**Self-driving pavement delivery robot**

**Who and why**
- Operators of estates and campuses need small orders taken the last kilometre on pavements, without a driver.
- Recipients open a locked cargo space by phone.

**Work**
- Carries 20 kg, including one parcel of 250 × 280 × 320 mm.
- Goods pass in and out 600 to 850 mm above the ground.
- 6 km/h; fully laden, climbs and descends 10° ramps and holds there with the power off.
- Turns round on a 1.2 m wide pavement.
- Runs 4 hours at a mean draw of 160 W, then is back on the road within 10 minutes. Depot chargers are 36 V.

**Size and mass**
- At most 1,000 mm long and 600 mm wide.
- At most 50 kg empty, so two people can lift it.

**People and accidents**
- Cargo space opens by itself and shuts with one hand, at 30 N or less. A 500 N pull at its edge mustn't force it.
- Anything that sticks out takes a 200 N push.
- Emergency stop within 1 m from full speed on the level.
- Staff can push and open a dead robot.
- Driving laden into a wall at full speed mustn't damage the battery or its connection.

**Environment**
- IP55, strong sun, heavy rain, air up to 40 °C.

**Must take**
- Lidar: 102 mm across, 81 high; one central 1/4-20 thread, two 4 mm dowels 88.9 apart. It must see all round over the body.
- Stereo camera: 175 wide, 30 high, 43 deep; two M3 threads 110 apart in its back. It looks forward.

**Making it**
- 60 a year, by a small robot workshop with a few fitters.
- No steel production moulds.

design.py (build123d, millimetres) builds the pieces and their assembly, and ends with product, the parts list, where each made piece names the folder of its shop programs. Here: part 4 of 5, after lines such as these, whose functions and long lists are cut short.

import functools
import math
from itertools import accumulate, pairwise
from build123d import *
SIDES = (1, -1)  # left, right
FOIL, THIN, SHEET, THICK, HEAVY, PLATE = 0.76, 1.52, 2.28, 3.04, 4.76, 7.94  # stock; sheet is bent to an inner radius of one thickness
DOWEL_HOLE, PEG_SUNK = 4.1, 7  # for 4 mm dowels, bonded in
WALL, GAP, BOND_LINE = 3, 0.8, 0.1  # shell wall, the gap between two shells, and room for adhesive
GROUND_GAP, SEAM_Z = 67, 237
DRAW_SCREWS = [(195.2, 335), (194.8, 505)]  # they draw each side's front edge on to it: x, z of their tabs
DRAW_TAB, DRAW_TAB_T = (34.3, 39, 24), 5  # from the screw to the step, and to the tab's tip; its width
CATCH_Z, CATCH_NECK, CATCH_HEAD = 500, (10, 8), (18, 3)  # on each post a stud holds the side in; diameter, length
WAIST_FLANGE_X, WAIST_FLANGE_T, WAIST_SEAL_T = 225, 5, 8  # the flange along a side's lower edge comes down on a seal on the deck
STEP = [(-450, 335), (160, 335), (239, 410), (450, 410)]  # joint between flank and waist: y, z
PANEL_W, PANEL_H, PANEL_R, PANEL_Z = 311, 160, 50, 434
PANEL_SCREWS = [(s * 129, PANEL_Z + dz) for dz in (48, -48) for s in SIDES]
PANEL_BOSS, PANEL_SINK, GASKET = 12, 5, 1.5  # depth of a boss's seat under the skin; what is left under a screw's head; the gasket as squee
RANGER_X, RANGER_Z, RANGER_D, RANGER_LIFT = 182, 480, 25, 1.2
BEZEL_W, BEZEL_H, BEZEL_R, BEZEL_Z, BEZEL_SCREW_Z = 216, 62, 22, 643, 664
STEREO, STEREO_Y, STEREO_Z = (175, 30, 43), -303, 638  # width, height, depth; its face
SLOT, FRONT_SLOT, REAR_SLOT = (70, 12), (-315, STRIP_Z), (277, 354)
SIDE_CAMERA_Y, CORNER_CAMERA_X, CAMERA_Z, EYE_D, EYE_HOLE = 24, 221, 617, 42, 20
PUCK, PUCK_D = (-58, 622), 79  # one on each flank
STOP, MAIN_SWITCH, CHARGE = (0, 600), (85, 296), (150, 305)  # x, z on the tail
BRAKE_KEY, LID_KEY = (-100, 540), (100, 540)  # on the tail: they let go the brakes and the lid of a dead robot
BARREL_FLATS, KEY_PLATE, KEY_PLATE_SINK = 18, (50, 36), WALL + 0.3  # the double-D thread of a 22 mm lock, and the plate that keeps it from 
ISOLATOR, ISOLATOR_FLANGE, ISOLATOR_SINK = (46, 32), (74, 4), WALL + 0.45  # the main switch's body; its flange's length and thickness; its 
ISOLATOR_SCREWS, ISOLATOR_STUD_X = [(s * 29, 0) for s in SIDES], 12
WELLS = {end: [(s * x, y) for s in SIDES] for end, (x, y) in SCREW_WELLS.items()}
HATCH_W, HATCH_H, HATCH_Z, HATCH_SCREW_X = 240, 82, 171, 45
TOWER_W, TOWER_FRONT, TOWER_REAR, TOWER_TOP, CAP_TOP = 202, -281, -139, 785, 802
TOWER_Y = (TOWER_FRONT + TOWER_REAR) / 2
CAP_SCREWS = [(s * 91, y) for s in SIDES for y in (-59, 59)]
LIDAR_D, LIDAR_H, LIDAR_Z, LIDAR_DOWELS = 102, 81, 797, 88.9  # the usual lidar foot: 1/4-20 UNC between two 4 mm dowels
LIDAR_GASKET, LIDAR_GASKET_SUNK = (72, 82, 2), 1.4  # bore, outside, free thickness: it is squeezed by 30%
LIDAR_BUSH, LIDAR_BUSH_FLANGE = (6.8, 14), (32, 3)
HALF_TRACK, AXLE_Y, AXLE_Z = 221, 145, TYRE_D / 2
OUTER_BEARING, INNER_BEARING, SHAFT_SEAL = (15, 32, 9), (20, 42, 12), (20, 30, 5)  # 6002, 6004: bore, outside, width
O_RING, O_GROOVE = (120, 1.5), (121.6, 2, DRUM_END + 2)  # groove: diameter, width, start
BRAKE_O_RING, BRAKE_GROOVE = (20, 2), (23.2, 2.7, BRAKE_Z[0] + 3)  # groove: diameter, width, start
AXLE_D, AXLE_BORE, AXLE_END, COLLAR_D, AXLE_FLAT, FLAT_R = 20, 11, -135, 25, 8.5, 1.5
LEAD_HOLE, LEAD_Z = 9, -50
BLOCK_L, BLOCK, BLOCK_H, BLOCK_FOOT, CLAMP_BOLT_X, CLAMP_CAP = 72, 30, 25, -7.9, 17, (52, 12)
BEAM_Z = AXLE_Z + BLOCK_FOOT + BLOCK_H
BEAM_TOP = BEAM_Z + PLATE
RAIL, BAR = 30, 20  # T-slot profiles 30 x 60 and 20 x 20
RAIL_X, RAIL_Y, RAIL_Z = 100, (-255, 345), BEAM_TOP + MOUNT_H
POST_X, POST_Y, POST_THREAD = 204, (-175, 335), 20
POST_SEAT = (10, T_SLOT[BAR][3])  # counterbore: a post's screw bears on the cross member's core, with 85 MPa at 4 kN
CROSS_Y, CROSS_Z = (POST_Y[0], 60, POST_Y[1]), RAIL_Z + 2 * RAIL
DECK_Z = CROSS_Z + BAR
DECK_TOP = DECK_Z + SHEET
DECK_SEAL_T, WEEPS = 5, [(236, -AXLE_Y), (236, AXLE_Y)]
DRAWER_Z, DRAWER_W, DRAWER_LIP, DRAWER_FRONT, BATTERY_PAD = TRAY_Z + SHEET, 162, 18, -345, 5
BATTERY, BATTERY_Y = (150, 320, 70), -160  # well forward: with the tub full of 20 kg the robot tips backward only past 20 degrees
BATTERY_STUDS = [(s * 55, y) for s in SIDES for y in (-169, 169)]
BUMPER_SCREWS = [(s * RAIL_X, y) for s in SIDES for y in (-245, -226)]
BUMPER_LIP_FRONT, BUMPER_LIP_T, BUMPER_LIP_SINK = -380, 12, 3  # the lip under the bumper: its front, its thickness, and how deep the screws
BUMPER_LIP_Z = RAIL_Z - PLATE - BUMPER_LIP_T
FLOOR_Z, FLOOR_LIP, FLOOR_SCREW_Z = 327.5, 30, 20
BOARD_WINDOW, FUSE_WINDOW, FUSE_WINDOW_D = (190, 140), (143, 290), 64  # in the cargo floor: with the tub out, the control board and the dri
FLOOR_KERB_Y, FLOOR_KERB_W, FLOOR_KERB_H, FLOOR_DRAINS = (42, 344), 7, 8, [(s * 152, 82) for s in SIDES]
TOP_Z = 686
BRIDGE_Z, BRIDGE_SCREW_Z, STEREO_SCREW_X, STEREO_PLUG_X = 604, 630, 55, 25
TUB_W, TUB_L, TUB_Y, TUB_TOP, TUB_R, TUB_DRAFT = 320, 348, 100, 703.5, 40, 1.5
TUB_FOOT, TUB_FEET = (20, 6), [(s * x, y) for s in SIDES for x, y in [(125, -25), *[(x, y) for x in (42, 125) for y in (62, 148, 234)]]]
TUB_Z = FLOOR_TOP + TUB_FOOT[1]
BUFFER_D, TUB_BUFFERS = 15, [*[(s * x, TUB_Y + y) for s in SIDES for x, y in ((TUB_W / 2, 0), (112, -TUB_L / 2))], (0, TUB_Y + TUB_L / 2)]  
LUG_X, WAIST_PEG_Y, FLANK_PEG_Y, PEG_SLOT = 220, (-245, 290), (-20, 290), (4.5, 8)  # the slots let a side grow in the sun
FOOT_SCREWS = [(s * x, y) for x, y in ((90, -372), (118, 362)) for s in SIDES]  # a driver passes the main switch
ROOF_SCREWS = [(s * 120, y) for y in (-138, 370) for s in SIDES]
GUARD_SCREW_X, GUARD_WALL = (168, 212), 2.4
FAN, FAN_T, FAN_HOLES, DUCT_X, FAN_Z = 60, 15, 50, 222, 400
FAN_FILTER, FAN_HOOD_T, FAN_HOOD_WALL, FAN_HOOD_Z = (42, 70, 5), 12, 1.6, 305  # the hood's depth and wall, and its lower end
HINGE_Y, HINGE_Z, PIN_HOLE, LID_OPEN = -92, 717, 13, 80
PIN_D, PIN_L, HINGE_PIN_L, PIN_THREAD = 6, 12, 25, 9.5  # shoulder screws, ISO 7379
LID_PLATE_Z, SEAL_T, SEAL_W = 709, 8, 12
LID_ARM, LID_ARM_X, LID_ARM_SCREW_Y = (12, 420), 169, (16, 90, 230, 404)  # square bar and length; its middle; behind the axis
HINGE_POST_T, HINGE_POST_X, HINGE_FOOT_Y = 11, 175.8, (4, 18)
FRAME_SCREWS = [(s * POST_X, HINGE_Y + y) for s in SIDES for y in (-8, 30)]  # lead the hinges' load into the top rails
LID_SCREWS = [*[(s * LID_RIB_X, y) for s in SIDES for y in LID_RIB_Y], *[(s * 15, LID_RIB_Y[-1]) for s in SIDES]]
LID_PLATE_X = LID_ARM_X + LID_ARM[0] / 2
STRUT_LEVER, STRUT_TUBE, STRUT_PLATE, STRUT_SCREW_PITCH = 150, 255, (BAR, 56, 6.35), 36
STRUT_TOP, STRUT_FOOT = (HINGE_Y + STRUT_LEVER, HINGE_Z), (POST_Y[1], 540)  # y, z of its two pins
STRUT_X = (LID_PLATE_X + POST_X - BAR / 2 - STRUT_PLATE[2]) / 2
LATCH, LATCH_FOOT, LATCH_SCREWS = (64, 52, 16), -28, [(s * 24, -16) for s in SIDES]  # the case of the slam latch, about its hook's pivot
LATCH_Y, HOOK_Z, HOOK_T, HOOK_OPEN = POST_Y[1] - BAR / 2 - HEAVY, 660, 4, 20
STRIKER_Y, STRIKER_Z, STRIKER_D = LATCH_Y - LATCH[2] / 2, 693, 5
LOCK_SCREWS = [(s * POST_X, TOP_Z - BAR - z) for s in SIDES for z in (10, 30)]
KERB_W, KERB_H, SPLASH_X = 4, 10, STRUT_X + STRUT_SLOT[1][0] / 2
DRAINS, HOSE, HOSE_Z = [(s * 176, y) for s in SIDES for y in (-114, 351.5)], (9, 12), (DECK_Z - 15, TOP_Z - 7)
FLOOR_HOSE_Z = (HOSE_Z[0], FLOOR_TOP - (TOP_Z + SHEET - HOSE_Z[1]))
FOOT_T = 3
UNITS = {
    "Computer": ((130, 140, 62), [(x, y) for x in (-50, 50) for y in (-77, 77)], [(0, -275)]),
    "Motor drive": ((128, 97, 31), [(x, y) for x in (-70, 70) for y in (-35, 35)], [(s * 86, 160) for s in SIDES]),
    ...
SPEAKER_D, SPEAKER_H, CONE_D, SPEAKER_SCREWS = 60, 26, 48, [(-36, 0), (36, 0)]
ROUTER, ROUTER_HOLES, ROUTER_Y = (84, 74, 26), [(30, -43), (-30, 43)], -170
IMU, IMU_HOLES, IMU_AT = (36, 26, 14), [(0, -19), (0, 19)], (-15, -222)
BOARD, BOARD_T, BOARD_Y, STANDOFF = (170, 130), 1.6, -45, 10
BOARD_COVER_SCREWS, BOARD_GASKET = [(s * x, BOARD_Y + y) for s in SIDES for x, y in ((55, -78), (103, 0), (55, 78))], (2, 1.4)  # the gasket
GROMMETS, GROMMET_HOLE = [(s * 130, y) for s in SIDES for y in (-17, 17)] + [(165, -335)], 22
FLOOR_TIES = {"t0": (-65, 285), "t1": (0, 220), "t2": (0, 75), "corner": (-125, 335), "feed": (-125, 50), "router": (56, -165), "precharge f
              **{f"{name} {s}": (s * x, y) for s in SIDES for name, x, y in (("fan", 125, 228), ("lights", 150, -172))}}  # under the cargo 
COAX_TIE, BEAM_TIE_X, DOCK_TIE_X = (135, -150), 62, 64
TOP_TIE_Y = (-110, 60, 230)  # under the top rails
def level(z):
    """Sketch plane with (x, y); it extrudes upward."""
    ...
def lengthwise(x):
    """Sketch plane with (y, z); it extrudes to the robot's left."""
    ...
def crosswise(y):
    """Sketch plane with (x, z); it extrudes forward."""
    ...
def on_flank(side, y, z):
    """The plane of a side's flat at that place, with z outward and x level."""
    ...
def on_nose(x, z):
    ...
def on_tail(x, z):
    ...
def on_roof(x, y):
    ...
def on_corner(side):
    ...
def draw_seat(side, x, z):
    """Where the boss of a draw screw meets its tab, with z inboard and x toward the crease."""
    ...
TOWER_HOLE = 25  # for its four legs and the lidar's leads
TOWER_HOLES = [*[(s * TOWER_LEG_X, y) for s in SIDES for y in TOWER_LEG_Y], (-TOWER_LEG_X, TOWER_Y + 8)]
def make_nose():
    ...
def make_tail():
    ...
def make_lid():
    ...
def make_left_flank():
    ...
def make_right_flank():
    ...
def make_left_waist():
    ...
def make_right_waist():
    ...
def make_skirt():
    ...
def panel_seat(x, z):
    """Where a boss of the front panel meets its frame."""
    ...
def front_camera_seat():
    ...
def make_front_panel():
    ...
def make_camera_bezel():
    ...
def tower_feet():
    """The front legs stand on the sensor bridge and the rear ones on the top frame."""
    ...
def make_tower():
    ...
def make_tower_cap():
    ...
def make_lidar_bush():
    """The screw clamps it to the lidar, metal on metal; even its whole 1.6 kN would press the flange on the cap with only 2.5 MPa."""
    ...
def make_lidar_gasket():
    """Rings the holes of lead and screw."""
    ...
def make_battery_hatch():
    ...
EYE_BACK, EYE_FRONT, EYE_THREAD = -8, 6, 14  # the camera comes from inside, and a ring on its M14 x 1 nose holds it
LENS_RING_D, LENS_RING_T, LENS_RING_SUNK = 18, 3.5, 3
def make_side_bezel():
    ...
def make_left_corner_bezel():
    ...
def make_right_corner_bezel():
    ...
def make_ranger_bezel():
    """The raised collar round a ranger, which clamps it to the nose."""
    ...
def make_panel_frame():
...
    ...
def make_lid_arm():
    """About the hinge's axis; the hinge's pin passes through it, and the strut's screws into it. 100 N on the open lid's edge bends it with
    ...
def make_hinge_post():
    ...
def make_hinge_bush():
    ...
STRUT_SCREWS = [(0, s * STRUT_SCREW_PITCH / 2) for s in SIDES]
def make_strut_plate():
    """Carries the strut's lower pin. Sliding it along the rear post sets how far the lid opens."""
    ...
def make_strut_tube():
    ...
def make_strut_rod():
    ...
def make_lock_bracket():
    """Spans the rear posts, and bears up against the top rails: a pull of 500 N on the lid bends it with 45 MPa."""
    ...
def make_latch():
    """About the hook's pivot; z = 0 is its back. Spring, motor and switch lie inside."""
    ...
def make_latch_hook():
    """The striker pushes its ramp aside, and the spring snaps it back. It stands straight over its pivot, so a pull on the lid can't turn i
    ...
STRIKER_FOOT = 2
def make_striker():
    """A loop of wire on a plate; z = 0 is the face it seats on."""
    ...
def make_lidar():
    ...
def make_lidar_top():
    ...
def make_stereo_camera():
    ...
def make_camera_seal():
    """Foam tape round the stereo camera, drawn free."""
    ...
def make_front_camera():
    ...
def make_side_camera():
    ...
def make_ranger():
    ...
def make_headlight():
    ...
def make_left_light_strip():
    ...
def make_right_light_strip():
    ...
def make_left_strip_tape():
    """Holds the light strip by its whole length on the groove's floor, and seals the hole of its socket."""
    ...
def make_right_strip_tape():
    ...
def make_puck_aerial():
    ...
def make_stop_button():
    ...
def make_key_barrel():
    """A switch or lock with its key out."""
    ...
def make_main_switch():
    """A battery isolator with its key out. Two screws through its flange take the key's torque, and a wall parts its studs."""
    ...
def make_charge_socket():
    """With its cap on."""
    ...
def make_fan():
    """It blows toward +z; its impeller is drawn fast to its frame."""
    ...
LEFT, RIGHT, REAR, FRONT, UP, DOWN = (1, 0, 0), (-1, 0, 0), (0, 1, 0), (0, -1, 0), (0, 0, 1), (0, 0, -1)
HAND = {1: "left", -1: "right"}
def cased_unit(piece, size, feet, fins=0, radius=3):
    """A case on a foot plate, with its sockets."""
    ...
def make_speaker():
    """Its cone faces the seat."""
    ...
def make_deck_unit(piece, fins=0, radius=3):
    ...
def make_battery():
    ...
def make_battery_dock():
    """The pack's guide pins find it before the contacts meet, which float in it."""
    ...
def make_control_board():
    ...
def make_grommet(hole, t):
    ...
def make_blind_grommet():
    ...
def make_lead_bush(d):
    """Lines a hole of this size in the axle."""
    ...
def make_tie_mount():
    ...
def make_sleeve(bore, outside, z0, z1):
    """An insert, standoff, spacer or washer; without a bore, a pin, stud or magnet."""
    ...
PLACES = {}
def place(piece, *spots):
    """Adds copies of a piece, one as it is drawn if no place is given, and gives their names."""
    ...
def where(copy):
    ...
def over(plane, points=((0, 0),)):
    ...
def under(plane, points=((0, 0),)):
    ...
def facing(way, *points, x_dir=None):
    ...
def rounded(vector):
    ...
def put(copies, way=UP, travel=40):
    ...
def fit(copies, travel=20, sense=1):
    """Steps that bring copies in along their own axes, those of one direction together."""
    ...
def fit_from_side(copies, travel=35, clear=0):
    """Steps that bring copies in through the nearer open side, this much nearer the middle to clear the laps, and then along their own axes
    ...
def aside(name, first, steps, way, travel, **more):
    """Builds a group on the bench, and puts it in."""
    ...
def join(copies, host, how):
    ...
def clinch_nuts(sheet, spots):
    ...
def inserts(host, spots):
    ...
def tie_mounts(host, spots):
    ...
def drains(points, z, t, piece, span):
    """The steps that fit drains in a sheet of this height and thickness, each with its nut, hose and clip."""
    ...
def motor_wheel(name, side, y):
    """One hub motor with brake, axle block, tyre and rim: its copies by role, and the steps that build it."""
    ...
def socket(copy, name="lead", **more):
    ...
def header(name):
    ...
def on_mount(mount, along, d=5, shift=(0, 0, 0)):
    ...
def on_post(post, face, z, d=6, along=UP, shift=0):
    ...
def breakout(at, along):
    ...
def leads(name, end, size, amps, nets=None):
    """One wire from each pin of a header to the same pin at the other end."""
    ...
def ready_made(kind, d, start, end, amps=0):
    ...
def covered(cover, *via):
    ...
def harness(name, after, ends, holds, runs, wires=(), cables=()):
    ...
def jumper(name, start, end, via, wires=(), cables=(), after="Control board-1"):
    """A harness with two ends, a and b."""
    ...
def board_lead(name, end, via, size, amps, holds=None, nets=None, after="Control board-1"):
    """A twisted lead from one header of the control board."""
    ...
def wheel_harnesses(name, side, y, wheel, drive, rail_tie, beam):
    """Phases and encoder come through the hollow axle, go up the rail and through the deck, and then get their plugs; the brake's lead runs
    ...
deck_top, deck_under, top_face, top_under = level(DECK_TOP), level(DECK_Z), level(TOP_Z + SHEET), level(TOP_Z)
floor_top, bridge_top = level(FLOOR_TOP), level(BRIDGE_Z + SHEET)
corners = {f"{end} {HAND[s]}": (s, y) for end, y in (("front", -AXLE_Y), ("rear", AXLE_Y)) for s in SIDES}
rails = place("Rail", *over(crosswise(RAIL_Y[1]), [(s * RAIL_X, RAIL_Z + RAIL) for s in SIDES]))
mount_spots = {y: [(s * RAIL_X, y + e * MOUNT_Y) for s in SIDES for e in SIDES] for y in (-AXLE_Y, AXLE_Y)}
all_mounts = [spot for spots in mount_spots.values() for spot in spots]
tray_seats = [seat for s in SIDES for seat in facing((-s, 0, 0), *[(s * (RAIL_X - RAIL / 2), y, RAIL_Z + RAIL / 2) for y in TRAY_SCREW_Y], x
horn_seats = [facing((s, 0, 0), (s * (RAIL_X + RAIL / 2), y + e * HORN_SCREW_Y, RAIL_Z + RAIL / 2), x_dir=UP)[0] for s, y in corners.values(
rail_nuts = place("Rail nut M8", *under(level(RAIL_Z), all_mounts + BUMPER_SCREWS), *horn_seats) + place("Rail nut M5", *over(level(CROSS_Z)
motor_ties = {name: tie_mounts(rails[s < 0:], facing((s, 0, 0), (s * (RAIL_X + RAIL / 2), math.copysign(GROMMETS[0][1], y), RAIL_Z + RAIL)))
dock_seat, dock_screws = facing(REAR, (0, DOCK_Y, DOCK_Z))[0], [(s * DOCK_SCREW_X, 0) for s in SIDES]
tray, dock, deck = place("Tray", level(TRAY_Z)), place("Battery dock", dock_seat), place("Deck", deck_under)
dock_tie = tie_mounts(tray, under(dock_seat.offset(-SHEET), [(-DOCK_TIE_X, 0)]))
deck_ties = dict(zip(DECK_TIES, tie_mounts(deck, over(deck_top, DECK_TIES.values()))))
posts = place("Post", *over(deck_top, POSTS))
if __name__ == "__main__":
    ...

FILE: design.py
    order = [
        {"put": rails}, put(rail_nuts, FRONT, RAIL_L), *fit([tie for ties in motor_ties.values() for tie in ties]),
        *[put(place("Horn plate", *over(lengthwise(s * (RAIL_X + (RAIL + HEAVY) / 2) - HEAVY / 2), [(y, 0)])), (s, 0, 0)) for s, y in corners.values()],
        *fit(place("Screw M8x12", *[seat.offset(HEAVY) for seat in horn_seats])),
        *aside("tray", tray, [*fit(clinch_nuts(tray, under(dock_seat.offset(-SHEET), dock_screws)) + dock_tie), *fit(dock, 30), *fit(place("Screw M4x8", *over(dock_seat.offset(FOOT_T), dock_screws)))], DOWN, 70),
        *fit(place("Screw M5x10", *[seat.offset(SHEET) for seat in tray_seats])),
        put(place("Bumper", level(RAIL_Z - PLATE)), DOWN), put(place("Bumper lip", level(BUMPER_LIP_Z)), DOWN),
        *fit(place("Screw M8x25", *under(level(BUMPER_LIP_Z + BUMPER_LIP_SINK), BUMPER_SCREWS)), 30),
        put(place("Cross member", *over(lengthwise(0), [(y, CROSS_Z + BAR / 2) for y in CROSS_Y]))),
        put(join(place("Battery pad", Pos(0, CROSS_Y[0], CROSS_Z - BATTERY_PAD)), ["Cross member-1"], "glue"), DOWN, 20),
        *aside("deck", deck, [*fit(clinch_nuts(deck, under(deck_under, DECK_NUTS))),
                              put(join(place("Standoff", *over(deck_under, STANDOFFS)), deck, "press"), DOWN),
                              *fit(place("Grommet", *over(deck_under, GROMMETS))), *fit(deck_ties.values())], UP, 40),
        *fit(place("Screw M5x30", *over(deck_top, DECK_BOLTS)), 40),
        put(posts), *fit(place("Screw M5x30", *under(level(CROSS_Z + POST_SEAT[1]), POSTS)), 50),
    ]

    # Running gear: mudguards, and two beams on rubber mounts, each with two motors
    for name, (side, y) in corners.items():
        guard = place("Mudguard", *facing((side, 0, 0), (side * HALF_TRACK, y, AXLE_Z)))
        screws = [(side * x, y) for x in GUARD_SCREW_X]
        order += [*aside(f"{name} mudguard", guard, fit(inserts(guard, over(deck_under, screws))), (side, 0, 0), 100), *fit(place("Screw M4x10", *over(deck_top, screws)))]
    order.append(put(place("Rubber mount", *over(level(BEAM_TOP), all_mounts)), DOWN))
    wheels, beams = {name: motor_wheel(name, *corner) for name, corner in corners.items()}, {}
    for end, y in (("front", -AXLE_Y), ("rear", AXLE_Y)):
        caps = place("Clamp cap", *[Location((s * BLOCK_X, y, AXLE_Z - AXLE_FLAT - CLAMP_CAP[1]), (0, 0, 90)) for s in SIDES])
        bolts = place("Cap screw M8x45", *over(level(BEAM_TOP), [(s * BLOCK_X, y + e * CLAMP_BOLT_X) for s in SIDES for e in SIDES]))
        beams[y] = place("Axle beam", Pos(0, y, BEAM_Z))
        steps = [*wheels[f"{end} left"]["motor steps"], *wheels[f"{end} right"]["motor steps"], put(caps, DOWN), *fit(bolts, 55)]
        order += [*aside(f"{end} axle", beams[y], steps, DOWN, 120), *fit(place("Screw M8x16", *under(level(BEAM_Z), mount_spots[y])))]

    # Electronics on the deck
    units = {piece: place(piece, *over(deck_top, spots)) for piece, (_, _, spots) in UNITS.items()}
    board = place("Control board", Pos(0, BOARD_Y, DECK_Z + STANDOFF))
    board_screws = place("Screw M3x8", *over(level(DECK_Z + STANDOFF + BOARD_T), STANDOFFS))
    order += [put([copy for copies in units.values() for copy in copies]), *fit(place("Screw M4x8", *over(deck_top.offset(FOOT_T), UNIT_SCREWS))), put(board), *fit(board_screws)]

    # Cargo floor with board cover, kerb, drains and the router, and sensor bridge with stereo camera and inertial unit
    floor_seats = [facing((-math.copysign(1, x), 0, 0), (x - math.copysign(BAR / 2, x), y, FLOOR_Z + FLOOR_SCREW_Z))[0] for x, y in POSTS]
    bridge_seats = facing(FRONT, *[(s * POST_X, POST_Y[0] - BAR / 2, BRIDGE_SCREW_Z) for s in SIDES])
    lock_seats = facing(FRONT, *[(x, LATCH_Y + HEAVY, z) for x, z in LOCK_SCREWS])
    catch_seats = [seat for s in SIDES for seat in facing((s, 0, 0), *[(s * (POST_X + BAR / 2), y, CATCH_Z) for y in POST_Y])]
    cargo_floor, bridge = place("Cargo floor", level(FLOOR_Z)), place("Sensor bridge", level(BRIDGE_Z))
    router, imu = place("Router", *over(floor_top, [(0, ROUTER_Y)])), place("Inertial unit", *over(bridge_top, [IMU_AT]))
    router_screws, imu_screws = [(x, ROUTER_Y + y) for x, y in ROUTER_HOLES], [(IMU_AT[0] + x, IMU_AT[1] + y) for x, y in IMU_HOLES]
    floor_ties = dict(zip(FLOOR_TIES, tie_mounts(cargo_floor, under(level(FLOOR_Z), FLOOR_TIES.values()))))
    coax_ties = tie_mounts(cargo_floor, over(floor_top, [(s * COAX_TIE[0], COAX_TIE[1]) for s in SIDES]))
    tub_feet = join(place("Tub foot", *under(floor_top, TUB_FEET)), cargo_floor, "glue")
    strut_seat = facing(RIGHT, (POST_X - BAR / 2, *STRUT_FOOT))[0]
    camera_wall = crosswise(STEREO_Y + STEREO[2])
    stereo = place("Stereo camera", *over(camera_wall, [(0, STEREO_Z)]))
    order += [
        put(place("Post nut M5", *floor_seats, *bridge_seats, *lock_seats, *catch_seats, *over(strut_seat, STRUT_SCREWS)), UP, POST_L),
        *fit(place("Catch stud", *catch_seats)), *fit(place("Screw M5x16", *[seat.offset(CATCH_L) for seat in catch_seats])),
        *aside("cargo floor", cargo_floor, [*fit(clinch_nuts(cargo_floor, under(level(FLOOR_Z), TUB_BUFFERS + BOARD_COVER_SCREWS + router_screws)) + [*floor_ties.values(), *coax_ties]), put(router),
                                            *fit(place("Buffer", *over(floor_top, TUB_BUFFERS)) + place("Blind grommet", *over(level(FLOOR_Z), [FUSE_WINDOW]))),
                                            put(tub_feet + join(place("Floor kerb", floor_top) + place("Board gasket", floor_top), cargo_floor, "glue")),
                                            *drains(FLOOR_DRAINS, FLOOR_Z, THICK, "Floor hose", FLOOR_HOSE_Z),
                                            *fit(place("Screw M4x10", *over(floor_top.offset(FOOT_T), router_screws)))], UP, 460),
        put(place("Board cover", floor_top.offset(BOARD_GASKET[1]))), *fit(place("Screw M4x10", *over(floor_top.offset(BOARD_GASKET[1] + THIN), BOARD_COVER_SCREWS))),
        *fit(place("Screw M5x16", *[seat.offset(THICK) for seat in floor_seats])),
        *aside("sensor bridge", bridge, [
            *fit(clinch_nuts(bridge, under(level(BRIDGE_Z), imu_screws) + under(camera_wall.offset(-SHEET), [(0, BEZEL_SCREW_Z)]))), put(stereo, FRONT),
            put(join(place("Camera seal", where(*stereo)), stereo, "glue"), FRONT, 50),
            *fit(place("Screw M3x8", *under(camera_wall.offset(-SHEET), [(s * STEREO_SCREW_X, STEREO_Z) for s in SIDES]))),
            put(imu, UP, 80), *fit(place("Screw M4x8", *over(bridge_top.offset(FOOT_T), imu_screws)))], FRONT, 60),
        *fit(place("Screw M5x8", *[seat.offset(SHEET) for seat in bridge_seats])),
    ]

    # Latch; top frame with hinge posts, gutter and drains; and the cargo tub
    top_rails = place("Top rail", *over(crosswise(sum(POST_Y) / 2), [(s * POST_X, TOP_Z - BAR / 2) for s in SIDES]))
    top_ties = {s: tie_mounts([rail], under(top_under.offset(-BAR), [(s * POST_X, y) for y in TOP_TIE_Y])) for s, rail in zip(SIDES, top_rails)}
    top_frame = place("Top frame", top_under)
    hinge_posts = place("Hinge post", *[lengthwise(s * (HINGE_POST_X + HINGE_POST_T / 2)).location * Pos(HINGE_Y, HINGE_Z) for s in SIDES])
    bushes = [join(place("Hinge bush", *facing((s, 0, 0), (s * HINGE_POST_X, HINGE_Y, HINGE_Z))), [post], "press")[0] for s, post in zip(SIDES, hinge_posts)]
    lock = facing(FRONT, (0, LATCH_Y, HOOK_Z))[0]
    latch = place("Latch", lock) + place("Latch hook", lock)
    tub = place("Cargo tub", Pos(0, TUB_Y, TUB_Z))
    for foot in tub_feet:
        join(tub, [foot], "rests")
    order += [
        *aside("lock", place("Lock bracket", crosswise(LATCH_Y + HEAVY)), [
            put(latch, FRONT), *fit(place("Screw M5x30", *over(lock.offset(LATCH[2]), LATCH_SCREWS)), 40), *fit(place("Lock nut M5", *under(lock.offset(-HEAVY), LATCH_SCREWS)))], FRONT, 40),
        *fit(place("Screw M5x10", *[seat.offset(HEAVY) for seat in lock_seats])),
        put(top_rails), *fit(top_ties[1] + top_ties[-1]),
        put(place("Post nut M5", *over(top_under, FRAME_SCREWS)), FRONT, 150),
        *aside("top frame", top_frame, [
            put(hinge_posts), *fit(bushes, sense=-1), *fit(place("Screw M4x10", *under(top_under, HINGE_SCREWS))),
            *drains(DRAINS, TOP_Z, SHEET, "Drain hose", HOSE_Z),
            put(join(place("Gutter", top_face) + place("Tub collar", top_face), top_frame, "glue"))], UP, POST_L + 50),
        *fit(place("Screw M5x40", *over(top_face, POSTS)), 50),
        *fit(place("Screw M5x8", *over(top_face, FRAME_SCREWS))),
        *fit(place("Strut plate", strut_seat)), *fit(place("Screw M5x12", *over(strut_seat.offset(STRUT_PLATE[2]), STRUT_SCREWS))),
        put(tub, UP, 420),
    ]

    # Lid and strut
    lid_under = level(LID_PLATE_Z)
    lid_skin, lid_plate = place("Lid"), place("Lid plate", lid_under)
    lid_core = join(place("Lid core"), lid_skin, "glue")
    lid_seal = join(place("Lid seal", Pos(0, TUB_Y, LID_PLATE_Z - SEAL_T)), lid_plate, "glue")  # drawn free: the tub's edge squeezes it by 31%
    splash_guard = join(place("Splash guard", lengthwise(SPLASH_X)), lid_skin, "glue")
    lid_arms = place("Lid arm", *[Pos(s * LID_ARM_X, HINGE_Y, HINGE_Z) for s in SIDES])
    lid_screws = place("Screw M4x10", *under(lid_under, LID_ARM_SCREWS + STRIKER_BAR_SCREWS)) + place("Tapping screw 9.5", *under(lid_under, LID_SCREWS))
    striker_bar, striker = place("Striker bar", Pos(0, STRIKER_Y, LID_PLATE_Z + THIN)), place("Striker", *under(lid_under, [(0, STRIKER_Y)]))
    striker_screws = place("Screw M4x12", *under(lid_under.offset(-STRIKER_FOOT), STRIKER_SCREWS))
    pin_seats = [facing((s, 0, 0), (s * (LID_PLATE_X + PIN_L - HINGE_PIN_L), HINGE_Y, HINGE_Z))[0] for s in SIDES]
    hinge_pins, pin_washers = place("Hinge pin", *pin_seats), place("Washer M5", *[under(seat)[0] for seat in pin_seats])
    pin_nuts = place("Lock nut M5", *[under(seat.offset(-1))[0] for seat in pin_seats])  # under the locked lid: a key from outside only spins pin and nut together
    strut_pins = place("Shoulder screw", *over(lengthwise(LID_PLATE_X), [STRUT_TOP]), strut_seat.offset(STRUT_PLATE[2]))
    strut_way = (Vector(0, *STRUT_TOP) - Vector(0, *STRUT_FOOT)).normalized()
    strut = [place(piece, Plane((STRUT_X, *STRUT_FOOT), x_dir=LEFT, z_dir=strut_way))[0] for piece in ("Strut tube", "Strut rod")]
    order += [
        put(strut, strut_way, 320), *fit(strut_pins[1:], 30),
        *aside("lid", lid_plate, [put(lid_arms + striker_bar), *aside("lid skin", lid_skin, [put(lid_core + splash_guard, DOWN)], UP, 40),
                                  *fit(lid_screws + striker), *fit(striker_screws), put(lid_seal, DOWN)], UP, 70, aside={latch[1]: [8, 0, 0]}),  # the striker pushes the hook aside
        *fit(hinge_pins + strut_pins[:1], 40),
        *[{"put": [copy], "path": [rounded(Plane(where(copy)).z_dir * 12), [0, -60, 0]]} for copy in pin_washers + pin_nuts],
    ]

    # Nose with lamps and rangers; tail with stop button, switches, charge socket and the lid's key
    nose, tail = place("Nose"), place("Tail")
    nose_rib, front_roof_rib, panel_frame, *lamp_cups = [join(place(piece), nose, "glue") for piece in ("Nose rib", "Front roof rib", "Panel frame", "Left lamp cup", "Right lamp cup")]
    tail_rib, rear_roof_rib = [join(place(piece), tail, "glue") for piece in ("Tail rib", "Rear roof rib")]
    headlights = place("Headlight", *[lamp_seat(s) for s in SIDES])
    ranger_seats = [on_nose(s * RANGER_X, RANGER_Z) for s in SIDES]
    rangers = place("Ranger", *[seat.offset(RANGER_LIFT) for seat in ranger_seats])
    tail_seats = {"Stop button": (on_tail(*STOP), WALL + BACKING), "Charge socket": (on_tail(*CHARGE), WALL + 0.06),  # each with the depth of its nut
                  "Brake key switch": (on_tail(*BRAKE_KEY), KEY_PLATE_SINK + THIN), "Lid key lock": (on_tail(*LID_KEY), KEY_PLATE_SINK + THIN)}
    switch_seat = on_tail(*MAIN_SWITCH)
    draw_seats = {s: [draw_seat(s, *at) for at in DRAW_SCREWS] for s in SIDES}
    order += [
        put(join(place("Waist seal", deck_top, deck_top.offset(WAIST_SEAL_T).location * Rot(0, 180, 0)), deck, "glue"), UP, 10),
        *aside("nose", nose, [
            *[put(join(place(f"{HAND[s].capitalize()} nose seal"), nose, "glue"), (s, 0, 0), 20) for s in SIDES],
            *fit(join(place("Draw tab", *draw_seats[1], *draw_seats[-1]), nose, "glue"), 10),
            *aside("nose rib", nose_rib, fit(inserts(nose_rib, under(deck_top, WELLS["front"]))), REAR, 60),
            *aside("front roof rib", front_roof_rib, fit(inserts(front_roof_rib, under(top_face, ROOF_SCREWS[:2]))), DOWN, 60),
            *aside("panel frame", panel_frame, fit(inserts(panel_frame, [over(panel_seat(*screw), [screw])[0] for screw in PANEL_SCREWS])), REAR, 60),
            put(lamp_cups[0] + lamp_cups[1], REAR), *fit(place("Ranger bezel", *ranger_seats) + place("Roof grommet", on_roof(*TOWER_HOLES[-1]).offset(-WALL))), *fit(headlights + rangers, 60),
            *fit(place("Panel nut M10", *[under(lamp_seat(s).offset(-WALL))[0] for s in SIDES])),
            *fit(place("Panel nut M18", *[under(seat.offset(-WALL - 0.2))[0] for seat in ranger_seats]), 30)], FRONT, 320),
        *aside("tail", tail, [
            *[put(join(place(f"{HAND[s].capitalize()} tail seal"), tail, "glue"), (s, 0, 0), 20) for s in SIDES],
            *aside("tail rib", tail_rib, fit(inserts(tail_rib, under(deck_top, WELLS["rear"]))), FRONT, 60),
            *aside("rear roof rib", rear_roof_rib, fit(inserts(rear_roof_rib, under(top_face, ROOF_SCREWS[2:]))), DOWN, 60),
            *fit(join(place("Stop pad", on_tail(*STOP).offset(-WALL - BACKING)), tail, "glue"), sense=-1),
            *fit(join(place("Key plate", *[under(on_tail(*at).offset(-KEY_PLATE_SINK))[0] for at in (BRAKE_KEY, LID_KEY)]), tail, "glue")),
            *fit(place("Main switch", switch_seat.offset(-ISOLATOR_SINK)), 40, -1), *fit(place("Screw M5x16", *over(switch_seat.offset(-0.2), ISOLATOR_SCREWS))),
            *fit(place("Lock nut M5", *under(switch_seat.offset(-ISOLATOR_SINK - ISOLATOR_FLANGE[1]), ISOLATOR_SCREWS)), 50),
            *fit([place(piece, seat)[0] for piece, (seat, _) in tail_seats.items()], 60),
            *fit(place("Panel nut M22", *[under(seat.offset(-depth))[0] for seat, depth in tail_seats.values()]), 50)], REAR, 100),
        *fit_from_side(place("Screw M4x10", *over(deck_top.offset(RIB_FOOT), FOOT_SCREWS[:2])), 25, 60),
        *fit_from_side(place("Screw M4x10", *over(deck_top.offset(RIB_FOOT), FOOT_SCREWS[2:])), 25), *fit_from_side(place("Screw M4x10", *under(top_under, ROOF_SCREWS))),
    ]

    # Tower, lidar and camera bezel
    tower, tower_cap = place("Tower"), place("Tower cap", Pos(0, TOWER_Y, TOWER_TOP))
    cap_screws = [(x, TOWER_Y + y) for x, y in CAP_SCREWS]
    lidar = place("Lidar", Pos(0, TOWER_Y, LIDAR_Z)) + place("Lidar top", Pos(0, TOWER_Y, LIDAR_Z + LIDAR_H))
    dowels = join(place("Dowel", *[Pos(0, TOWER_Y + s * LIDAR_DOWELS / 2, LIDAR_Z - 8) for s in SIDES]), tower_cap, "glue")
    lidar_bush = join(place("Lidar bush", where(*tower_cap)), tower_cap, "glue")
    lidar_gasket = join(place("Lidar gasket", Pos(0, TOWER_Y, LIDAR_Z - LIDAR_GASKET_SUNK)), tower_cap, "glue")
    order += [
        *aside("tower", tower, fit(inserts(tower, over(level(TOWER_TOP), cap_screws) + facing(DOWN, *tower_feet()))), UP, 140),
        *fit_from_side(place("Screw M4x10", *[foot.offset(SHEET) for foot in facing(DOWN, *tower_feet())])),
        *aside("lidar", tower_cap, [put(lidar_bush, DOWN), put(dowels + lidar_gasket), put(lidar), *fit(place("Lidar screw", *under(level(TOWER_TOP - LIDAR_BUSH_FLANGE[1]), [(0, TOWER_Y)])), 30)], UP, 40),
        *fit(place("Screw M4x20", *over(level(CAP_TOP - 4), cap_screws)), 30),
        put(place("Camera bezel"), FRONT, 100), *fit(place("Screw M4x20", *over(camera_wall.offset(15), [(0, BEZEL_SCREW_Z)])), 60),
    ]

    # Sides: flank and waist bonded into one, with cameras, aerial, light strip and fan; the right one has the speaker
    side_cameras = {}
    aerials = {s: (place("Puck aerial", on_flank(s, *PUCK)), place("Panel nut M18", *under(on_flank(s, *PUCK).offset(-WALL)))) for s in SIDES}
    for side in SIDES:
        name = HAND[side].capitalize()
        out, back, turn = (side, 0, 0), (-side, 0, 0), Rot(0, 0, 90 - 90 * side)
        shell, waist = place(f"{name} flank"), place(f"{name} waist")
        splice = join(join(place("Splice", on_flank(side, -35, STEP[0][1]).offset(-WALL - 2)), shell, "glue"), waist, "glue")
        on_waist = [*place("Fan duct", Pos(0, REAR_SLOT[0]) * turn), *place("Air hood" if side > 0 else "Sound duct")]
        eyes = [on_flank(side, SIDE_CAMERA_Y, CAMERA_Z), on_corner(side)]
        bezels = join(place("Side bezel", eyes[0]) + place(f"{name} corner bezel", eyes[1]), shell, "glue")
        side_cameras[side] = place("Side camera", *[seat.offset(EYE_BACK) for seat in eyes])
        fan_face = fan_seat(side, REAR_SLOT[0])
        rib = join(place(f"{name} flank rib"), shell, "glue")
        pegs = join(place("Dowel", *under(top_face.offset(PEG_SUNK), [(side * LUG_X, y) for y in FLANK_PEG_Y])), rib, "glue")
        screen = place("Vent screen", on_flank(side, *REAR_SLOT).offset(-WALL - FOIL))
        steps = [put(splice, back), put(waist, out), *[put(join(copies, waist, "glue"), back, 60) for copies in (screen, on_waist)], *aside(f"{name.lower()} flank rib", rib, fit(pegs), DOWN, 40)]
        waist_flange = place("Waist flange", Pos(0, 0, SEAM_Z + GAP + WAIST_FLANGE_T / 2) * Rot(0, 90 - 90 * side, 0) * Pos(0, 0, -WAIST_FLANGE_T / 2))
        tape = place(f"{name} strip tape")
        steps += [put(join(tape, waist, "glue"), out), put(join(place(f"{name} light strip"), tape, "glue"), out)]
        steps += [put(join(waist_flange, waist, "glue"), back, 50), put(join(place("Catch", *[Pos(0, y) * turn for y in POST_Y]), shell, "glue"), back, 50)]
        for seat, hosts in zip(draw_seats[side], ([shell, waist], [shell])):
            boss = place("Draw boss", seat)
            for host in hosts:
                join(boss, host, "glue")
            steps += aside(boss[0].lower(), boss, fit(inserts(boss, [seat])), back, 50)
        for y in WAIST_PEG_Y:
            lug = join(place("Peg lug", Pos(0, y) * turn), waist, "glue")
            steps += aside(lug[0].lower(), lug, fit(join(place("Dowel", *under(deck_top.offset(PEG_SUNK), [(side * LUG_X, y)])), lug, "glue")), back, 50)
        lug = join(place("Screw lug", turn), waist, "glue")
        steps += aside(lug[0].lower(), lug, fit(inserts(lug, under(deck_top, [WELLS["middle"][side < 0]]))), back, 50)
        if side < 0:
            join(["Sound duct-1"], shell, "glue")
        else:
            steps.append(put(join(place("Air filter"), ["Air hood-1"], "rests"), UP, 26))
        steps += [*fit(bezels), *fit(side_cameras[side], sense=-1), *fit(place("Lens ring", *[seat.offset(EYE_FRONT - LENS_RING_SUNK) for seat in eyes])),
                  put(aerials[side][0], on_flank(side, *PUCK).z_dir), *fit(aerials[side][1]),
                  put(join(place("Fan filter", fan_face), on_waist, "rests"), UP, 70), *fit(place("Fan", fan_face)), *fit(place("Fan hood", fan_face.offset(FAN_T))),
                  *fit(place("Tapping screw 38", *over(fan_face.offset(FAN_T + FAN_HOOD_T), FAN_SCREWS)), 45)]
        if side < 0:
            steps += [*fit(place("Speaker", speaker_seat(side))), *fit(place("Tapping screw 13", *over(speaker_seat(side).offset(FOOT_T), SPEAKER_SCREWS)))]
        order += [{"group": f"{name.lower()} side", "steps": [{"put": shell}, *steps]}, {"put": [f"@{name.lower()} side"], "path": [[0, 0, 6], [side * 3, 0, 8], [side * 80, 0, 0]]}]
        for seat in draw_seats[side]:  # in through the front panel's opening
            inboard = seat.z_dir * 100
            order.append({"put": place("Screw M4x12", seat.offset(DRAW_TAB_T)), "path": [rounded(inboard), [0, 0, PANEL_Z - seat.origin.Z], [0, -150, 0]]})

    # Skirt, and then the tyres
    skirt = place("Skirt")
    skirt_wells = [place(f"{end} {side} well")[0] for end in ("Front", "Rear") for side in ("left", "right")] + place("Middle well", *over(level(GROUND_GAP + WALL), WELLS["middle"]))
    order += [put(join(place("Deck seal", deck_under.offset(-DECK_SEAL_T), deck_under.location * Rot(0, 180, 0)), deck, "glue"), DOWN, 10),
              *aside("skirt", skirt, [put(join(skirt_wells, skirt, "glue"), UP, 180)], DOWN, 220),
              *fit(place("Screw M4x16", *under(deck_top.offset(-WELL_ROOF), WELLS["front"] + WELLS["rear"]), *under(deck_under.offset(-WELL_ROOF), WELLS["middle"])), 180),
              *[step for wheel in wheels.values() for step in wheel["wheel steps"]]]

    # Battery drawer and hatch
    drawer, battery = place("Battery drawer", level(DRAWER_Z)), place("Battery", Pos(0, BATTERY_Y, DRAWER_Z + SHEET))
    studs, drawer_face = [(x, BATTERY_Y + y) for x, y in BATTERY_STUDS], crosswise(RAIL_Y[1])
    hatch_screws = [(s * HATCH_SCREW_X, RAIL_Z + RAIL / 2) for s in SIDES]
    drawer_screws = place("Screw M8x16", *under(drawer_face.offset(-SHEET), [(s * RAIL_X, RAIL_Z + RAIL / 2) for s in SIDES]))
    order += [
        *aside("battery", drawer, [put(join(place("Stud M5x12", *over(level(DRAWER_Z), studs)), drawer, "press"), DOWN), *fit(clinch_nuts(drawer, over(drawer_face, hatch_screws))),
                                   put(battery), *fit(place("Lock nut M5", *over(level(DRAWER_Z + SHEET + FOOT_T), studs)))], REAR, RAIL_L + 50),
        *fit(drawer_screws, 50), put(place("Battery hatch"), REAR, 50), *fit(place("Screw M4x16", *under(drawer_face.offset(-SHEET - 10), hatch_screws)), 40),
    ]

    # Front panel
    order += [
        put(join(place("Panel gasket"), panel_frame, "glue"), FRONT),
        *aside("front panel", place("Front panel"), [*fit(place("Front camera", front_camera_seat()), 40), *fit(place("Panel nut M18", *under(front_camera_seat().offset(-8))), 30)], FRONT, 60),
        *fit(place("Screw M4x12", *[over(panel_seat(*screw).offset(PANEL_SINK), [screw])[0] for screw in PANEL_SCREWS]), 30),
    ]

    # Rails   36 V: battery (40 A, with a 50 A fuse inside), dock, main fuse 40 A, main switch and contactor, all in 10 mm2; then a 20 A fuse to each drive, which is set to draw 16 A at most
    #               From the main switch a 10 A fuse feeds the converter and the board's precharge relay, whose PTC thermistor fills the drives through a 5 A fuse; the board reads pack and link
    #         12 V: converter (15 A), through the control board's fuses to computer 2.5 A, lidar 0.9 A, router 0.4 A, lights, fans and backup battery 2 A, stop circuit 2 A, latch 0.4 A
    #          5 V: the board's regulator (2 A) for controller and rangers; the computer's USB for cameras, inertial unit and speaker
    # Drivers Each side's two motors and encoders: that side's drive, by the motor leads; the drives hang on the board's CAN bus, and the board on the computer's RS-232 port, by the link lead
    #         Brakes: the board's Q2 and Q3, by the brake leads. Contactor coil: Q1; fans: Q4; the latch's motor: Q8, its switch: the controller; all by the rear loom
    #         Headlights: Q5; light strips: Q6; rangers: the controller; all by the light looms. Cameras, lidar and inertial unit: the computer, by the sensor looms and their own leads
    #         Stop button: by the rear loom; one contact drops contactor and brakes, the other takes away the drives' torque-enable, by the CAN leads
    #         Brake key switch: by the rear loom; while it is held it opens the stop circuit and lays the backup battery on the brakes
    # Every unit on a side, but the speaker, has a socket and slack behind it, so a side is unplugged while it is held a hand's width off.
    (computer,), (fuse,), (small_fuse,), (drive_fuses,), (contactor,), (minus,), (converter,), (backup,) = [
        units[piece] for piece in ("Computer", "Main fuse", "Converter fuse", "Drive fuses", "Contactor", "Minus bar", "Converter", "Backup battery")]
    motor_drives, front_posts = dict(zip(SIDES, units["Motor drive"])), dict(zip(SIDES, posts[::2]))
    gland_x, gland_y = GROMMETS[-1]

    rear_headers = ("stop", "latch", "release", "coil", "left fan", "right fan")
    harnesses = [
        harness("Battery lead", "Control board-1",
                {"dock": socket(*dock), "fuse in": socket(fuse, "in"), "fuse out": socket(fuse, "out"), "switch": socket("Main switch-1", "in"),
                 "minus": socket(minus, "battery"), "inlet": socket("Charge socket-1")},
                {"tray": on_mount(*dock_tie, LEFT, 14), "above": breakout((gland_x, gland_y, DECK_TOP + 10), UP), **{f"t{k}": on_mount(deck_ties[f"trunk {k}"], REAR, 12) for k in (1, 2, 3)}},
                [covered("braid", "dock", "tray", (125, -348, 176), (gland_x - 6, gland_y, DECK_Z - 30), "above"),
                 ["above", (158, -295, 282), "fuse in"], ["above", (178, -290, 282), (178, -215, 262), "t1"], ["fuse out", "t1"], covered("braid", "t1", "t2", "t3"),
                 ["t3", (165, 290, 288), (150, 335, 288), "switch"], ["t3", (182, 305, 242), (120, 332, 246), (20, 320, 246), "minus"], ["t3", (178, 285, 290), (155, 325, 310), "inlet"]],
                [["BATTERY", "dock.1", "fuse in.1", "10 mm2 silicone red", 36], ["FUSED", "fuse out.1", "switch.1", "10 mm2 silicone red", 36], ["0V", "dock.2", "minus.1", "10 mm2 silicone black", 36],
                 ["CHARGE+", "inlet.1", "dock.3", "AWG18 silicone red", 5], ["CHARGE-", "inlet.2", "dock.4", "AWG18 silicone black", 5]]),
        jumper("Contactor feed", socket("Main switch-1", "out"), socket(contactor, "in"), [], [["36V", "a.1", "b.1", "10 mm2 silicone red", 36]]),
        jumper("Drive fuses feed", socket(contactor, "out"), socket(drive_fuses, "in"), [], [["DRIVES", "a.1", "b.1", "10 mm2 silicone red", 32]]),
        jumper("Converter fuse feed", socket(contactor, "converter"), socket(small_fuse, "in"), [(-125, 345, 262)], [["36V", "a.1", "b.1", "10 mm2 silicone red", 5]]),
        harness("Precharge lead", "@cargo floor", {"precharge": header("precharge"), "supply": socket(small_fuse, "precharge"), "link": socket(drive_fuses, "link")},
                {tie: on_mount(floor_ties[f"precharge {tie}"], REAR) for tie in ("front", "rear")},
                [covered("twisted", "precharge", "front", "rear"), ["rear", (-50, 282, 300), "supply"], ["rear", "link"]],
                [["CONVERTER", "supply.1", "precharge.1", "AWG16 silicone red", 1.7], ["LINK", "precharge.2", "link.1", "AWG16 silicone orange", 1.7]]),
        board_lead("backup", socket(backup), [], "AWG22", 1.7),
        harness("Converter input", "Control board-1", {"converter": socket(converter, "in"), "fuse": socket(small_fuse, "out"), "minus": socket(minus, "converter")}, {},
                [["converter", "fuse"], ["converter", (-90, 232, 285), (-52, 228, 262), "minus"]],
                [["CONVERTER", "fuse.1", "converter.1", "AWG16 silicone red", 4], ["0V", "minus.1", "converter.2", "AWG16 silicone black", 4]]),
        harness("12 V feed", "Control board-1", {"converter": socket(converter, "out"), "supply": header("supply")},
                {"t1": on_mount(deck_ties["feed 1"], FRONT), "t2": on_mount(deck_ties["feed 2"], FRONT), "t3": on_mount(floor_ties["feed"], LEFT)},
                [covered("twisted", "converter", "t1", "t2", "t3", "supply")],
                [["+12V", "converter.1", "supply.2", "AWG14 silicone red", 8.2], ["GND", "converter.2", "supply.1", "AWG14 silicone black", 8.2]]),
        *[one for name, (side, y) in corners.items() for one in wheel_harnesses(name, side, y, wheels[name], motor_drives[side], *motor_ties[name], *beams[y])],
        board_lead("computer", socket(computer, "power"), [], "AWG20", 2.5),
        board_lead("link", socket(computer, "link"), [], "AWG26", 0.01, nets=["RS232_TX>PC_RX", "RS232_RX>PC_TX", "GND"]),
        board_lead("router", socket(*router, "power"), ["floor", (50, -225, 318), (22, -245, 332)], "AWG24", 0.42, {"floor": on_mount(floor_ties["router"], FRONT, 3)}, after="@cargo floor"),
        jumper("Speaker lead", socket("Speaker-1"), socket(computer, "speaker"), [(-160, -232, 268)], cables=[ready_made("USB cable", 3, "a", "b", 0.4)], after="@sensor bridge"),
        jumper("Network lead", socket(*router, "lan"), socket(computer, "router"), [(-60, -255, 340), (-120, -235, 305)], cables=[ready_made("slim Cat6", 3.8, "a", "b")], after="@cargo floor"),
        harness("Rear loom", "@tail",
                {**{name: header(name) for name in rear_headers}, "button": socket("Stop button-1", "contacts"), "key": socket("Brake key switch-1", "contacts"),
                 "lock": socket(latch[0]), "contactor": socket(contactor, "coil"), "left": socket("Fan-1"), "right": socket("Fan-2")},
                {**{tie: on_mount(floor_ties[tie], way, 8) for tie, way in (("t2", REAR), ("t1", REAR), ("t0", RIGHT), ("corner", REAR), ("fan 1", LEFT), ("fan -1", RIGHT))},
                 "low": on_post(posts[3], LEFT, 430, 8), "high": on_post(posts[3], LEFT, 550, 8), "top": breakout((-140, 335, 600), LEFT)},
                [*[[name, "t2"] for name in rear_headers],
                 covered("braid", "t2", "t1", "t0", "corner", (-135, 364, 350), (-160, 338, 385), "low", "high", "top"), covered("twisted", "t1", "contactor"),
                 *[covered("twisted", "t1", f"fan {s}", (s * 205, 232, 305), (s * 218, REAR_SLOT[0] - 8, 315), HAND[s]) for s in SIDES], ["top", "button"], ["top", "lock"], ["top", (-100, 325, 565), "key"]],
                [*leads("stop", "button", "AWG22", 2), *leads("latch", "lock", "AWG24", 0.4), *leads("release", "key", "AWG22", 2), *leads("coil", "contactor", "AWG24", 0.33),
                 *leads("left fan", "left", "AWG24", 0.17), *leads("right fan", "right", "AWG24", 0.17)]),
        harness("Lidar lead", "@lidar", {"scanner": socket(lidar[0]), "net": socket(computer, "lidar"), "lidar": header("lidar")},
                {name: on_post(front_posts[-1], FRONT, z, 5.5, DOWN, 8) for name, z in (("high", 560), ("middle", 440), ("low", 310))},
                [covered("sleeve", "scanner", (*TOWER_HOLES[-1], 700), (-150, -222, 632), "high", "middle", "low"), ["low", (-150, -305, 268), "net"], covered("twisted", "low", "lidar")],
                leads("lidar", "scanner", "AWG22", 0.85), [ready_made("slim Cat6", 3.8, "net", "scanner")]),
        jumper("Front camera lead", socket("Front camera-1"), socket(computer, "front camera"), [(50, -335, 440), (120, -327, 300)],
               cables=[ready_made("USB cable", 3.5, "a", "b", 0.2)], after="Panel gasket-1"),
        harness("Puck leads", "@cargo floor", {**{band: socket("Puck aerial-1", band, keyed="label") for band in ("mobile", "gnss")}, "a": socket(*router, "mobile", keyed="label"), "b": socket(*router, "gnss", keyed="label")},
                {"high": on_post(front_posts[1], REAR, 560, 5, DOWN), "low": on_post(front_posts[1], REAR, 430, 5, DOWN), "floor": on_mount(coax_ties[0], RIGHT)},
                [["mobile", "high"], ["gnss", "high"], ["high", "low", "floor"], ["floor", "a"], ["floor", "b"]],
                cables=[ready_made("coax RG174", 2.8, "mobile", "a"), ready_made("coax RG174", 2.8, "gnss", "b")]),
        harness("Right puck lead", "@cargo floor", {"mobile": socket("Puck aerial-2", "mobile", keyed="label"), "a": socket(*router, "diversity", keyed="label")},  # this puck's GNSS jack stays free
                {"high": on_post(front_posts[-1], REAR, 560, 3, DOWN), "low": on_post(front_posts[-1], REAR, 430, 3, DOWN), "floor": on_mount(coax_ties[1], LEFT, 3)},
                [["mobile", "high", "low", "floor", "a"]], cables=[ready_made("coax RG174", 2.8, "mobile", "a")]),
    ]
    for side, name in HAND.items():
        title, drive, post = name.capitalize(), motor_drives[side], front_posts[side]
        lights = {"lamp": (socket(headlights[side < 0]), "AWG24", 0.25), "ranger": (socket(rangers[side < 0]), "AWG26", 0.02), "strip": (socket(f"{title} light strip-1"), "AWG24", 0.42)}
        ends = {**{f"usb{k}": socket(computer, f"usb {side} {k}") for k in range(3)}, "side": socket(side_cameras[side][0]), "corner": socket(side_cameras[side][1])}
        holds = {"deck": on_mount(deck_ties[f"sensors {side}"], (side, 0, 0), 8), "low": on_post(post, FRONT, 325, 9), "high": on_post(post, FRONT, 470, 9),
                 **{tie: on_mount(mount, REAR, 6) for tie, mount in zip(("front", "middle", "rear"), top_ties[side])}}
        runs = [*[[f"usb{k}", "deck"] for k in range(3)], covered("ties", "deck", "low", "high"),
                covered("ties", "high", (side * 222, -180, 560), (side * 214, -152, 635), "front", "middle"),
                ["middle", (side * 218, 100, 615), (side * 222, 60, 550), "side"], ["middle", "rear", (side * 224, 300, 590), (side * 224, 345, 550), "corner"]]
        cables = [ready_made("USB cable", 3.5, "usb1", "side", 0.2), ready_made("USB cable", 3.5, "usb2", "corner", 0.2)]
        if side > 0:
            ends["stereo"] = socket(*stereo, "usb")
            runs.append(["high", (160, -222, 600), (100, -212, 632), "stereo"])
            cables.append(ready_made("USB cable", 4, "usb0", "stereo", 0.4))
        else:
            ends["imu"] = socket(*imu)
            runs.append(["high", (-135, -222, 605), "imu"])
            cables.append(ready_made("USB cable", 3, "usb0", "imu", 0.06))
        harnesses += [
            harness(f"{title} sensor loom", "@sensor bridge", ends, holds, runs, cables=cables),
            harness(f"{title} light loom", "@nose", {**{unit: end for unit, (end, *_) in lights.items()}, **{f"{name} {unit}": header(f"{name} {unit}") for unit in lights}},
                    {"floor": on_mount(floor_ties[f"lights {side}"], FRONT)},
                    [covered("sleeve", f"{name} {unit}", "floor", unit) for unit in lights],
                    [wire for unit, (_, size, amps) in lights.items() for wire in leads(f"{name} {unit}", unit, size, amps)]),
            harness(f"{title} drive feed", "Control board-1", {"drive": socket(drive, "power"), "plus": socket(drive_fuses, name), "minus": socket(minus, name)}, {},
                    [["drive", "plus"], ["drive", "minus"]], [[f"{name.upper()}_DRIVE", "plus.1", "drive.2", "AWG12 silicone red", 16], ["0V", "minus.1", "drive.1", "AWG12 silicone black", 16]]),  # XT60: pin 1 is minus
            board_lead(f"{name} can", socket(drive, "can"), [], "AWG24", 0.05),
        ]

    def copies(piece, shape):
        return [spot * shape for spot in PLACES[piece]]

    assembly = Compound(children=[
        *copies("Nose", make_nose()),  # Nose
        *copies("Tail", make_tail()),  # Tail
        *copies("Lid", make_lid()),  # Lid
        *copies("Front panel", make_front_panel()),  # Front panel
        *copies("Camera bezel", make_camera_bezel()),  # Camera bezel
        *copies("Left flank", make_left_flank()),  # Left flank
        *copies("Right flank", make_right_flank()),  # Right flank
        *copies("Side bezel", make_side_bezel()),  # Side bezel
        *copies("Left corner bezel", make_left_corner_bezel()),  # Left corner bezel
        *copies("Right corner bezel", make_right_corner_bezel()),  # Right corner bezel
        *copies("Ranger bezel", make_ranger_bezel()),  # Ranger bezel
        *copies("Left waist", make_left_waist()),  # Left waist
        *copies("Right waist", make_right_waist()),  # Right waist
        *copies("Skirt", make_skirt()),  # Skirt
        *copies("Battery hatch", make_battery_hatch()),  # Battery hatch
        *copies("Tower", make_tower()),  # Tower
        *copies("Tower cap", make_tower_cap()),  # Tower cap
        *copies("Lidar bush", make_lidar_bush()),  # Lidar bush
        *copies("Lidar gasket", make_lidar_gasket()),  # Lidar gasket
        *copies("Front left well", make_front_left_well()),  # Front left well
        *copies("Front right well", make_front_right_well()),  # Front right well
        *copies("Rear left well", make_rear_left_well()),  # Rear left well
        *copies("Rear right well", make_rear_right_well()),  # Rear right well
        *copies("Middle well", make_middle_well()),  # Middle well
        *copies("Left lamp cup", make_left_lamp_cup()),  # Left lamp cup
        *copies("Right lamp cup", make_right_lamp_cup()),  # Right lamp cup
        *copies("Splice", make_splice()),  # Splice
        *copies("Panel frame", make_panel_frame()),  # Panel frame
        *copies("Nose rib", make_nose_rib()),  # Nose rib
        *copies("Tail rib", make_tail_rib()),  # Tail rib
        *copies("Front roof rib", make_front_roof_rib()),  # Front roof rib
        *copies("Rear roof rib", make_rear_roof_rib()),  # Rear roof rib
        *copies("Peg lug", make_peg_lug()),  # Peg lug
        *copies("Screw lug", make_screw_lug()),  # Screw lug
        *copies("Waist flange", make_waist_flange()),  # Waist flange
        *copies("Draw tab", make_draw_tab()),  # Draw tab
        *copies("Draw boss", make_draw_boss()),  # Draw boss
        *copies("Catch", make_catch()),  # Catch
        *copies("Catch stud", make_catch_stud()),  # Catch stud
        *copies("Stop pad", make_stop_pad()),  # Stop pad
        *copies("Key plate", make_key_plate()),  # Key plate
        *copies("Left flank rib", make_left_flank_rib()),  # Left flank rib
        *copies("Right flank rib", make_right_flank_rib()),  # Right flank rib
        *copies("Fan duct", make_fan_duct()),  # Fan duct
        *copies("Fan hood", make_fan_hood()),  # Fan hood
        *copies("Vent screen", make_vent_screen()),  # Vent screen
        *copies("Air hood", make_air_hood()),  # Air hood
        *copies("Sound duct", make_sound_duct()),  # Sound duct
        *copies("Mudguard", make_mudguard()),  # Mudguard
        *copies("Lid core", make_lid_core()),  # Lid core
        *copies("Rim", make_rim()),  # Rim
        *copies("Wheel barrel", make_wheel_barrel()),  # Wheel barrel
        *copies("Hub cap", make_hub_cap()),  # Hub cap
        *copies("Drum", make_drum()),  # Drum
        *copies("Motor cover", make_motor_cover()),  # Motor cover
        *copies("Axle", make_axle()),  # Axle
        *copies("Stator hub", make_stator_hub()),  # Stator hub
        *copies("Axle block", make_axle_block()),  # Axle block
        *copies("Clamp cap", make_clamp_cap()),  # Clamp cap
        *copies("Rail", make_rail()),  # Rail
        *copies("Cross member", make_cross_member()),  # Cross member
        *copies("Post", make_post()),  # Post
        *copies("Top rail", make_top_rail()),  # Top rail
        *copies("Axle beam", make_axle_beam()),  # Axle beam
        *copies("Horn plate", make_horn_plate()),  # Horn plate
        *copies("Bumper", make_bumper()),  # Bumper
        *copies("Bumper lip", make_bumper_lip()),  # Bumper lip
        *copies("Strut plate", make_strut_plate()),  # Strut plate
        *copies("Lock bracket", make_lock_bracket()),  # Lock bracket
        *copies("Gutter", make_gutter()),  # Gutter
        *copies("Tub collar", make_tub_collar()),  # Tub collar
        *copies("Board gasket", make_board_gasket()),  # Board gasket
        *copies("Floor kerb", make_floor_kerb()),  # Floor kerb
        *copies("Splash guard", make_splash_guard()),  # Splash guard
        *copies("Deck seal", make_deck_seal()),  # Deck seal
        *copies("Waist seal", make_waist_seal()),  # Waist seal
        *copies("Tray", make_tray()),  # Tray
        *copies("Battery drawer", make_battery_drawer()),  # Battery drawer
        *copies("Deck", make_deck()),  # Deck
        *copies("Cargo floor", make_cargo_floor()),  # Cargo floor
        *copies("Board cover", make_board_cover()),  # Board cover
        *copies("Top frame", make_top_frame()),  # Top frame
        *copies("Sensor bridge", make_sensor_bridge()),  # Sensor bridge
        *copies("Lid plate", make_lid_plate()),  # Lid plate
        *copies("Cargo tub", make_cargo_tub()),  # Cargo tub
        *copies("Lid seal", make_lid_seal()),  # Lid seal
        *copies("Battery pad", make_battery_pad()),  # Battery pad
        *copies("Lid arm", make_lid_arm()),  # Lid arm
        *copies("Hinge post", make_hinge_post()),  # Hinge post
        *copies("Striker bar", make_striker_bar()),  # Striker bar
        *copies("Control board", make_control_board()),  # Control board
        *copies("Tyre", make_tyre()),  # Tyre
        *copies("Stator", make_stator()),  # Stator
        *copies("Winding", make_winding()),  # Winding
        *copies("Magnet ring", make_magnet_ring()),  # Magnet ring
        *copies("Encoder", make_encoder()),  # Encoder
        *copies("Key", make_key()),  # Key
        *copies("Encoder ring", make_encoder_ring()),  # Encoder ring
        *copies("Brake", make_brake()),  # Brake
        *copies("Brake disc", make_brake_disc()),  # Brake disc
        *copies("Bearing 6002 inner", make_bearing_ring(OUTER_BEARING, False)),  # Bearing 6002 inner
        *copies("Bearing 6002 outer", make_bearing_ring(OUTER_BEARING, True)),  # Bearing 6002 outer
        *copies("Bearing 6004 inner", make_bearing_ring(INNER_BEARING, False)),  # Bearing 6004 inner
        *copies("Bearing 6004 outer", make_bearing_ring(INNER_BEARING, True)),  # Bearing 6004 outer
        *copies("Shaft seal", make_shaft_seal()),  # Shaft seal
        *copies("Cover O ring", make_o_ring(O_GROOVE[0], O_RING[1])),  # Cover O ring
        *copies("Brake O ring", make_o_ring(*BRAKE_O_RING)),  # Brake O ring
        *copies("V ring", make_v_ring()),  # V ring
        *copies("Rubber mount", make_rubber_mount()),  # Rubber mount
        *copies("Strut tube", make_strut_tube()),  # Strut tube
        *copies("Strut rod", make_strut_rod()),  # Strut rod
        *copies("Hinge bush", make_hinge_bush()),  # Hinge bush
        *copies("Latch", make_latch()),  # Latch
        *copies("Latch hook", make_latch_hook()),  # Latch hook
        *copies("Striker", make_striker()),  # Striker
        *copies("Lidar", make_lidar()),  # Lidar
        *copies("Lidar top", make_lidar_top()),  # Lidar top
        *copies("Stereo camera", make_stereo_camera()),  # Stereo camera
        *copies("Front camera", make_front_camera()),  # Front camera
        *copies("Side camera", make_side_camera()),  # Side camera
        *copies("Lens ring", make_sleeve(EYE_THREAD, LENS_RING_D, 0, LENS_RING_T)),  # Lens ring
        *copies("Ranger", make_ranger()),  # Ranger
        *copies("Headlight", make_headlight()),  # Headlight
        *copies("Left light strip", make_left_light_strip()),  # Left light strip
        *copies("Right light strip", make_right_light_strip()),  # Right light strip
        *copies("Left strip tape", make_left_strip_tape()),  # Left strip tape
        *copies("Right strip tape", make_right_strip_tape()),  # Right strip tape
        *copies("Puck aerial", make_puck_aerial()),  # Puck aerial
        *copies("Stop button", make_stop_button()),  # Stop button
        *copies("Main switch", make_main_switch()),  # Main switch
        *copies("Charge socket", make_charge_socket()),  # Charge socket
        *copies("Brake key switch", make_key_barrel()),  # Brake key switch
        *copies("Lid key lock", make_key_barrel()),  # Lid key lock
        *copies("Fan", make_fan()),  # Fan
        *copies("Battery", make_battery()),  # Battery
        *copies("Battery dock", make_battery_dock()),  # Battery dock
        *copies("Backup battery", make_deck_unit("Backup battery")),  # Backup battery
        *copies("Computer", make_deck_unit("Computer", fins=13)),  # Computer
        *copies("Motor drive", make_deck_unit("Motor drive", fins=11)),  # Motor drive
        *copies("Converter", make_deck_unit("Converter", fins=6)),  # Converter
        *copies("Contactor", make_deck_unit("Contactor", radius=19)),  # Contactor
        *copies("Main fuse", make_deck_unit("Main fuse")),  # Main fuse
        *copies("Drive fuses", make_deck_unit("Drive fuses")),  # Drive fuses
        *copies("Converter fuse", make_deck_unit("Converter fuse")),  # Converter fuse
        *copies("Minus bar", make_deck_unit("Minus bar")),  # Minus bar
        *copies("Speaker", make_speaker()),  # Speaker
        *copies("Router", cased_unit("Router", ROUTER, ROUTER_HOLES)),  # Router
        *copies("Inertial unit", cased_unit("Inertial unit", IMU, IMU_HOLES)),  # Inertial unit
        *copies("Panel gasket", make_panel_gasket()),  # Panel gasket
        *copies("Left nose seal", make_left_nose_seal()),  # Left nose seal
        *copies("Right nose seal", make_right_nose_seal()),  # Right nose seal
        *copies("Left tail seal", make_left_tail_seal()),  # Left tail seal
        *copies("Right tail seal", make_right_tail_seal()),  # Right tail seal
        *copies("Camera seal", make_camera_seal()),  # Camera seal
        *copies("Air filter", make_air_filter()),  # Air filter
        *copies("Fan filter", make_fan_filter()),  # Fan filter
        *copies("Drain", make_drain()),  # Drain
        *copies("Drain hose", make_sleeve(*HOSE, *HOSE_Z)),  # Drain hose
        *copies("Floor hose", make_sleeve(*HOSE, *FLOOR_HOSE_Z)),  # Floor hose
        *copies("Hose clip", make_sleeve(HOSE[1] - 0.4, HOSE[1] + 0.8, 0, 7)),  # Hose clip
        *copies("Lead bush 9", make_lead_bush(LEAD_HOLE)),  # Lead bush 9
        *copies("Lead bush 11", make_lead_bush(AXLE_BORE)),  # Lead bush 11
        *copies("Grommet", make_grommet(GROMMET_HOLE, SHEET)),  # Grommet
        *copies("Roof grommet", make_grommet(TOWER_HOLE, WALL)),  # Roof grommet
        *copies("Blind grommet", make_blind_grommet()),  # Blind grommet
        *copies("Buffer", make_buffer()),  # Buffer
        *copies("Tub foot", make_sleeve(0, TUB_FOOT[0], -TUB_FOOT[1], 0)),  # Tub foot
        *copies("Tie mount", make_tie_mount()),  # Tie mount
        *copies("Rail nut M8", make_t_nut(RAIL, 8)),  # Rail nut M8
        *copies("Rail nut M5", make_t_nut(RAIL, 5)),  # Rail nut M5
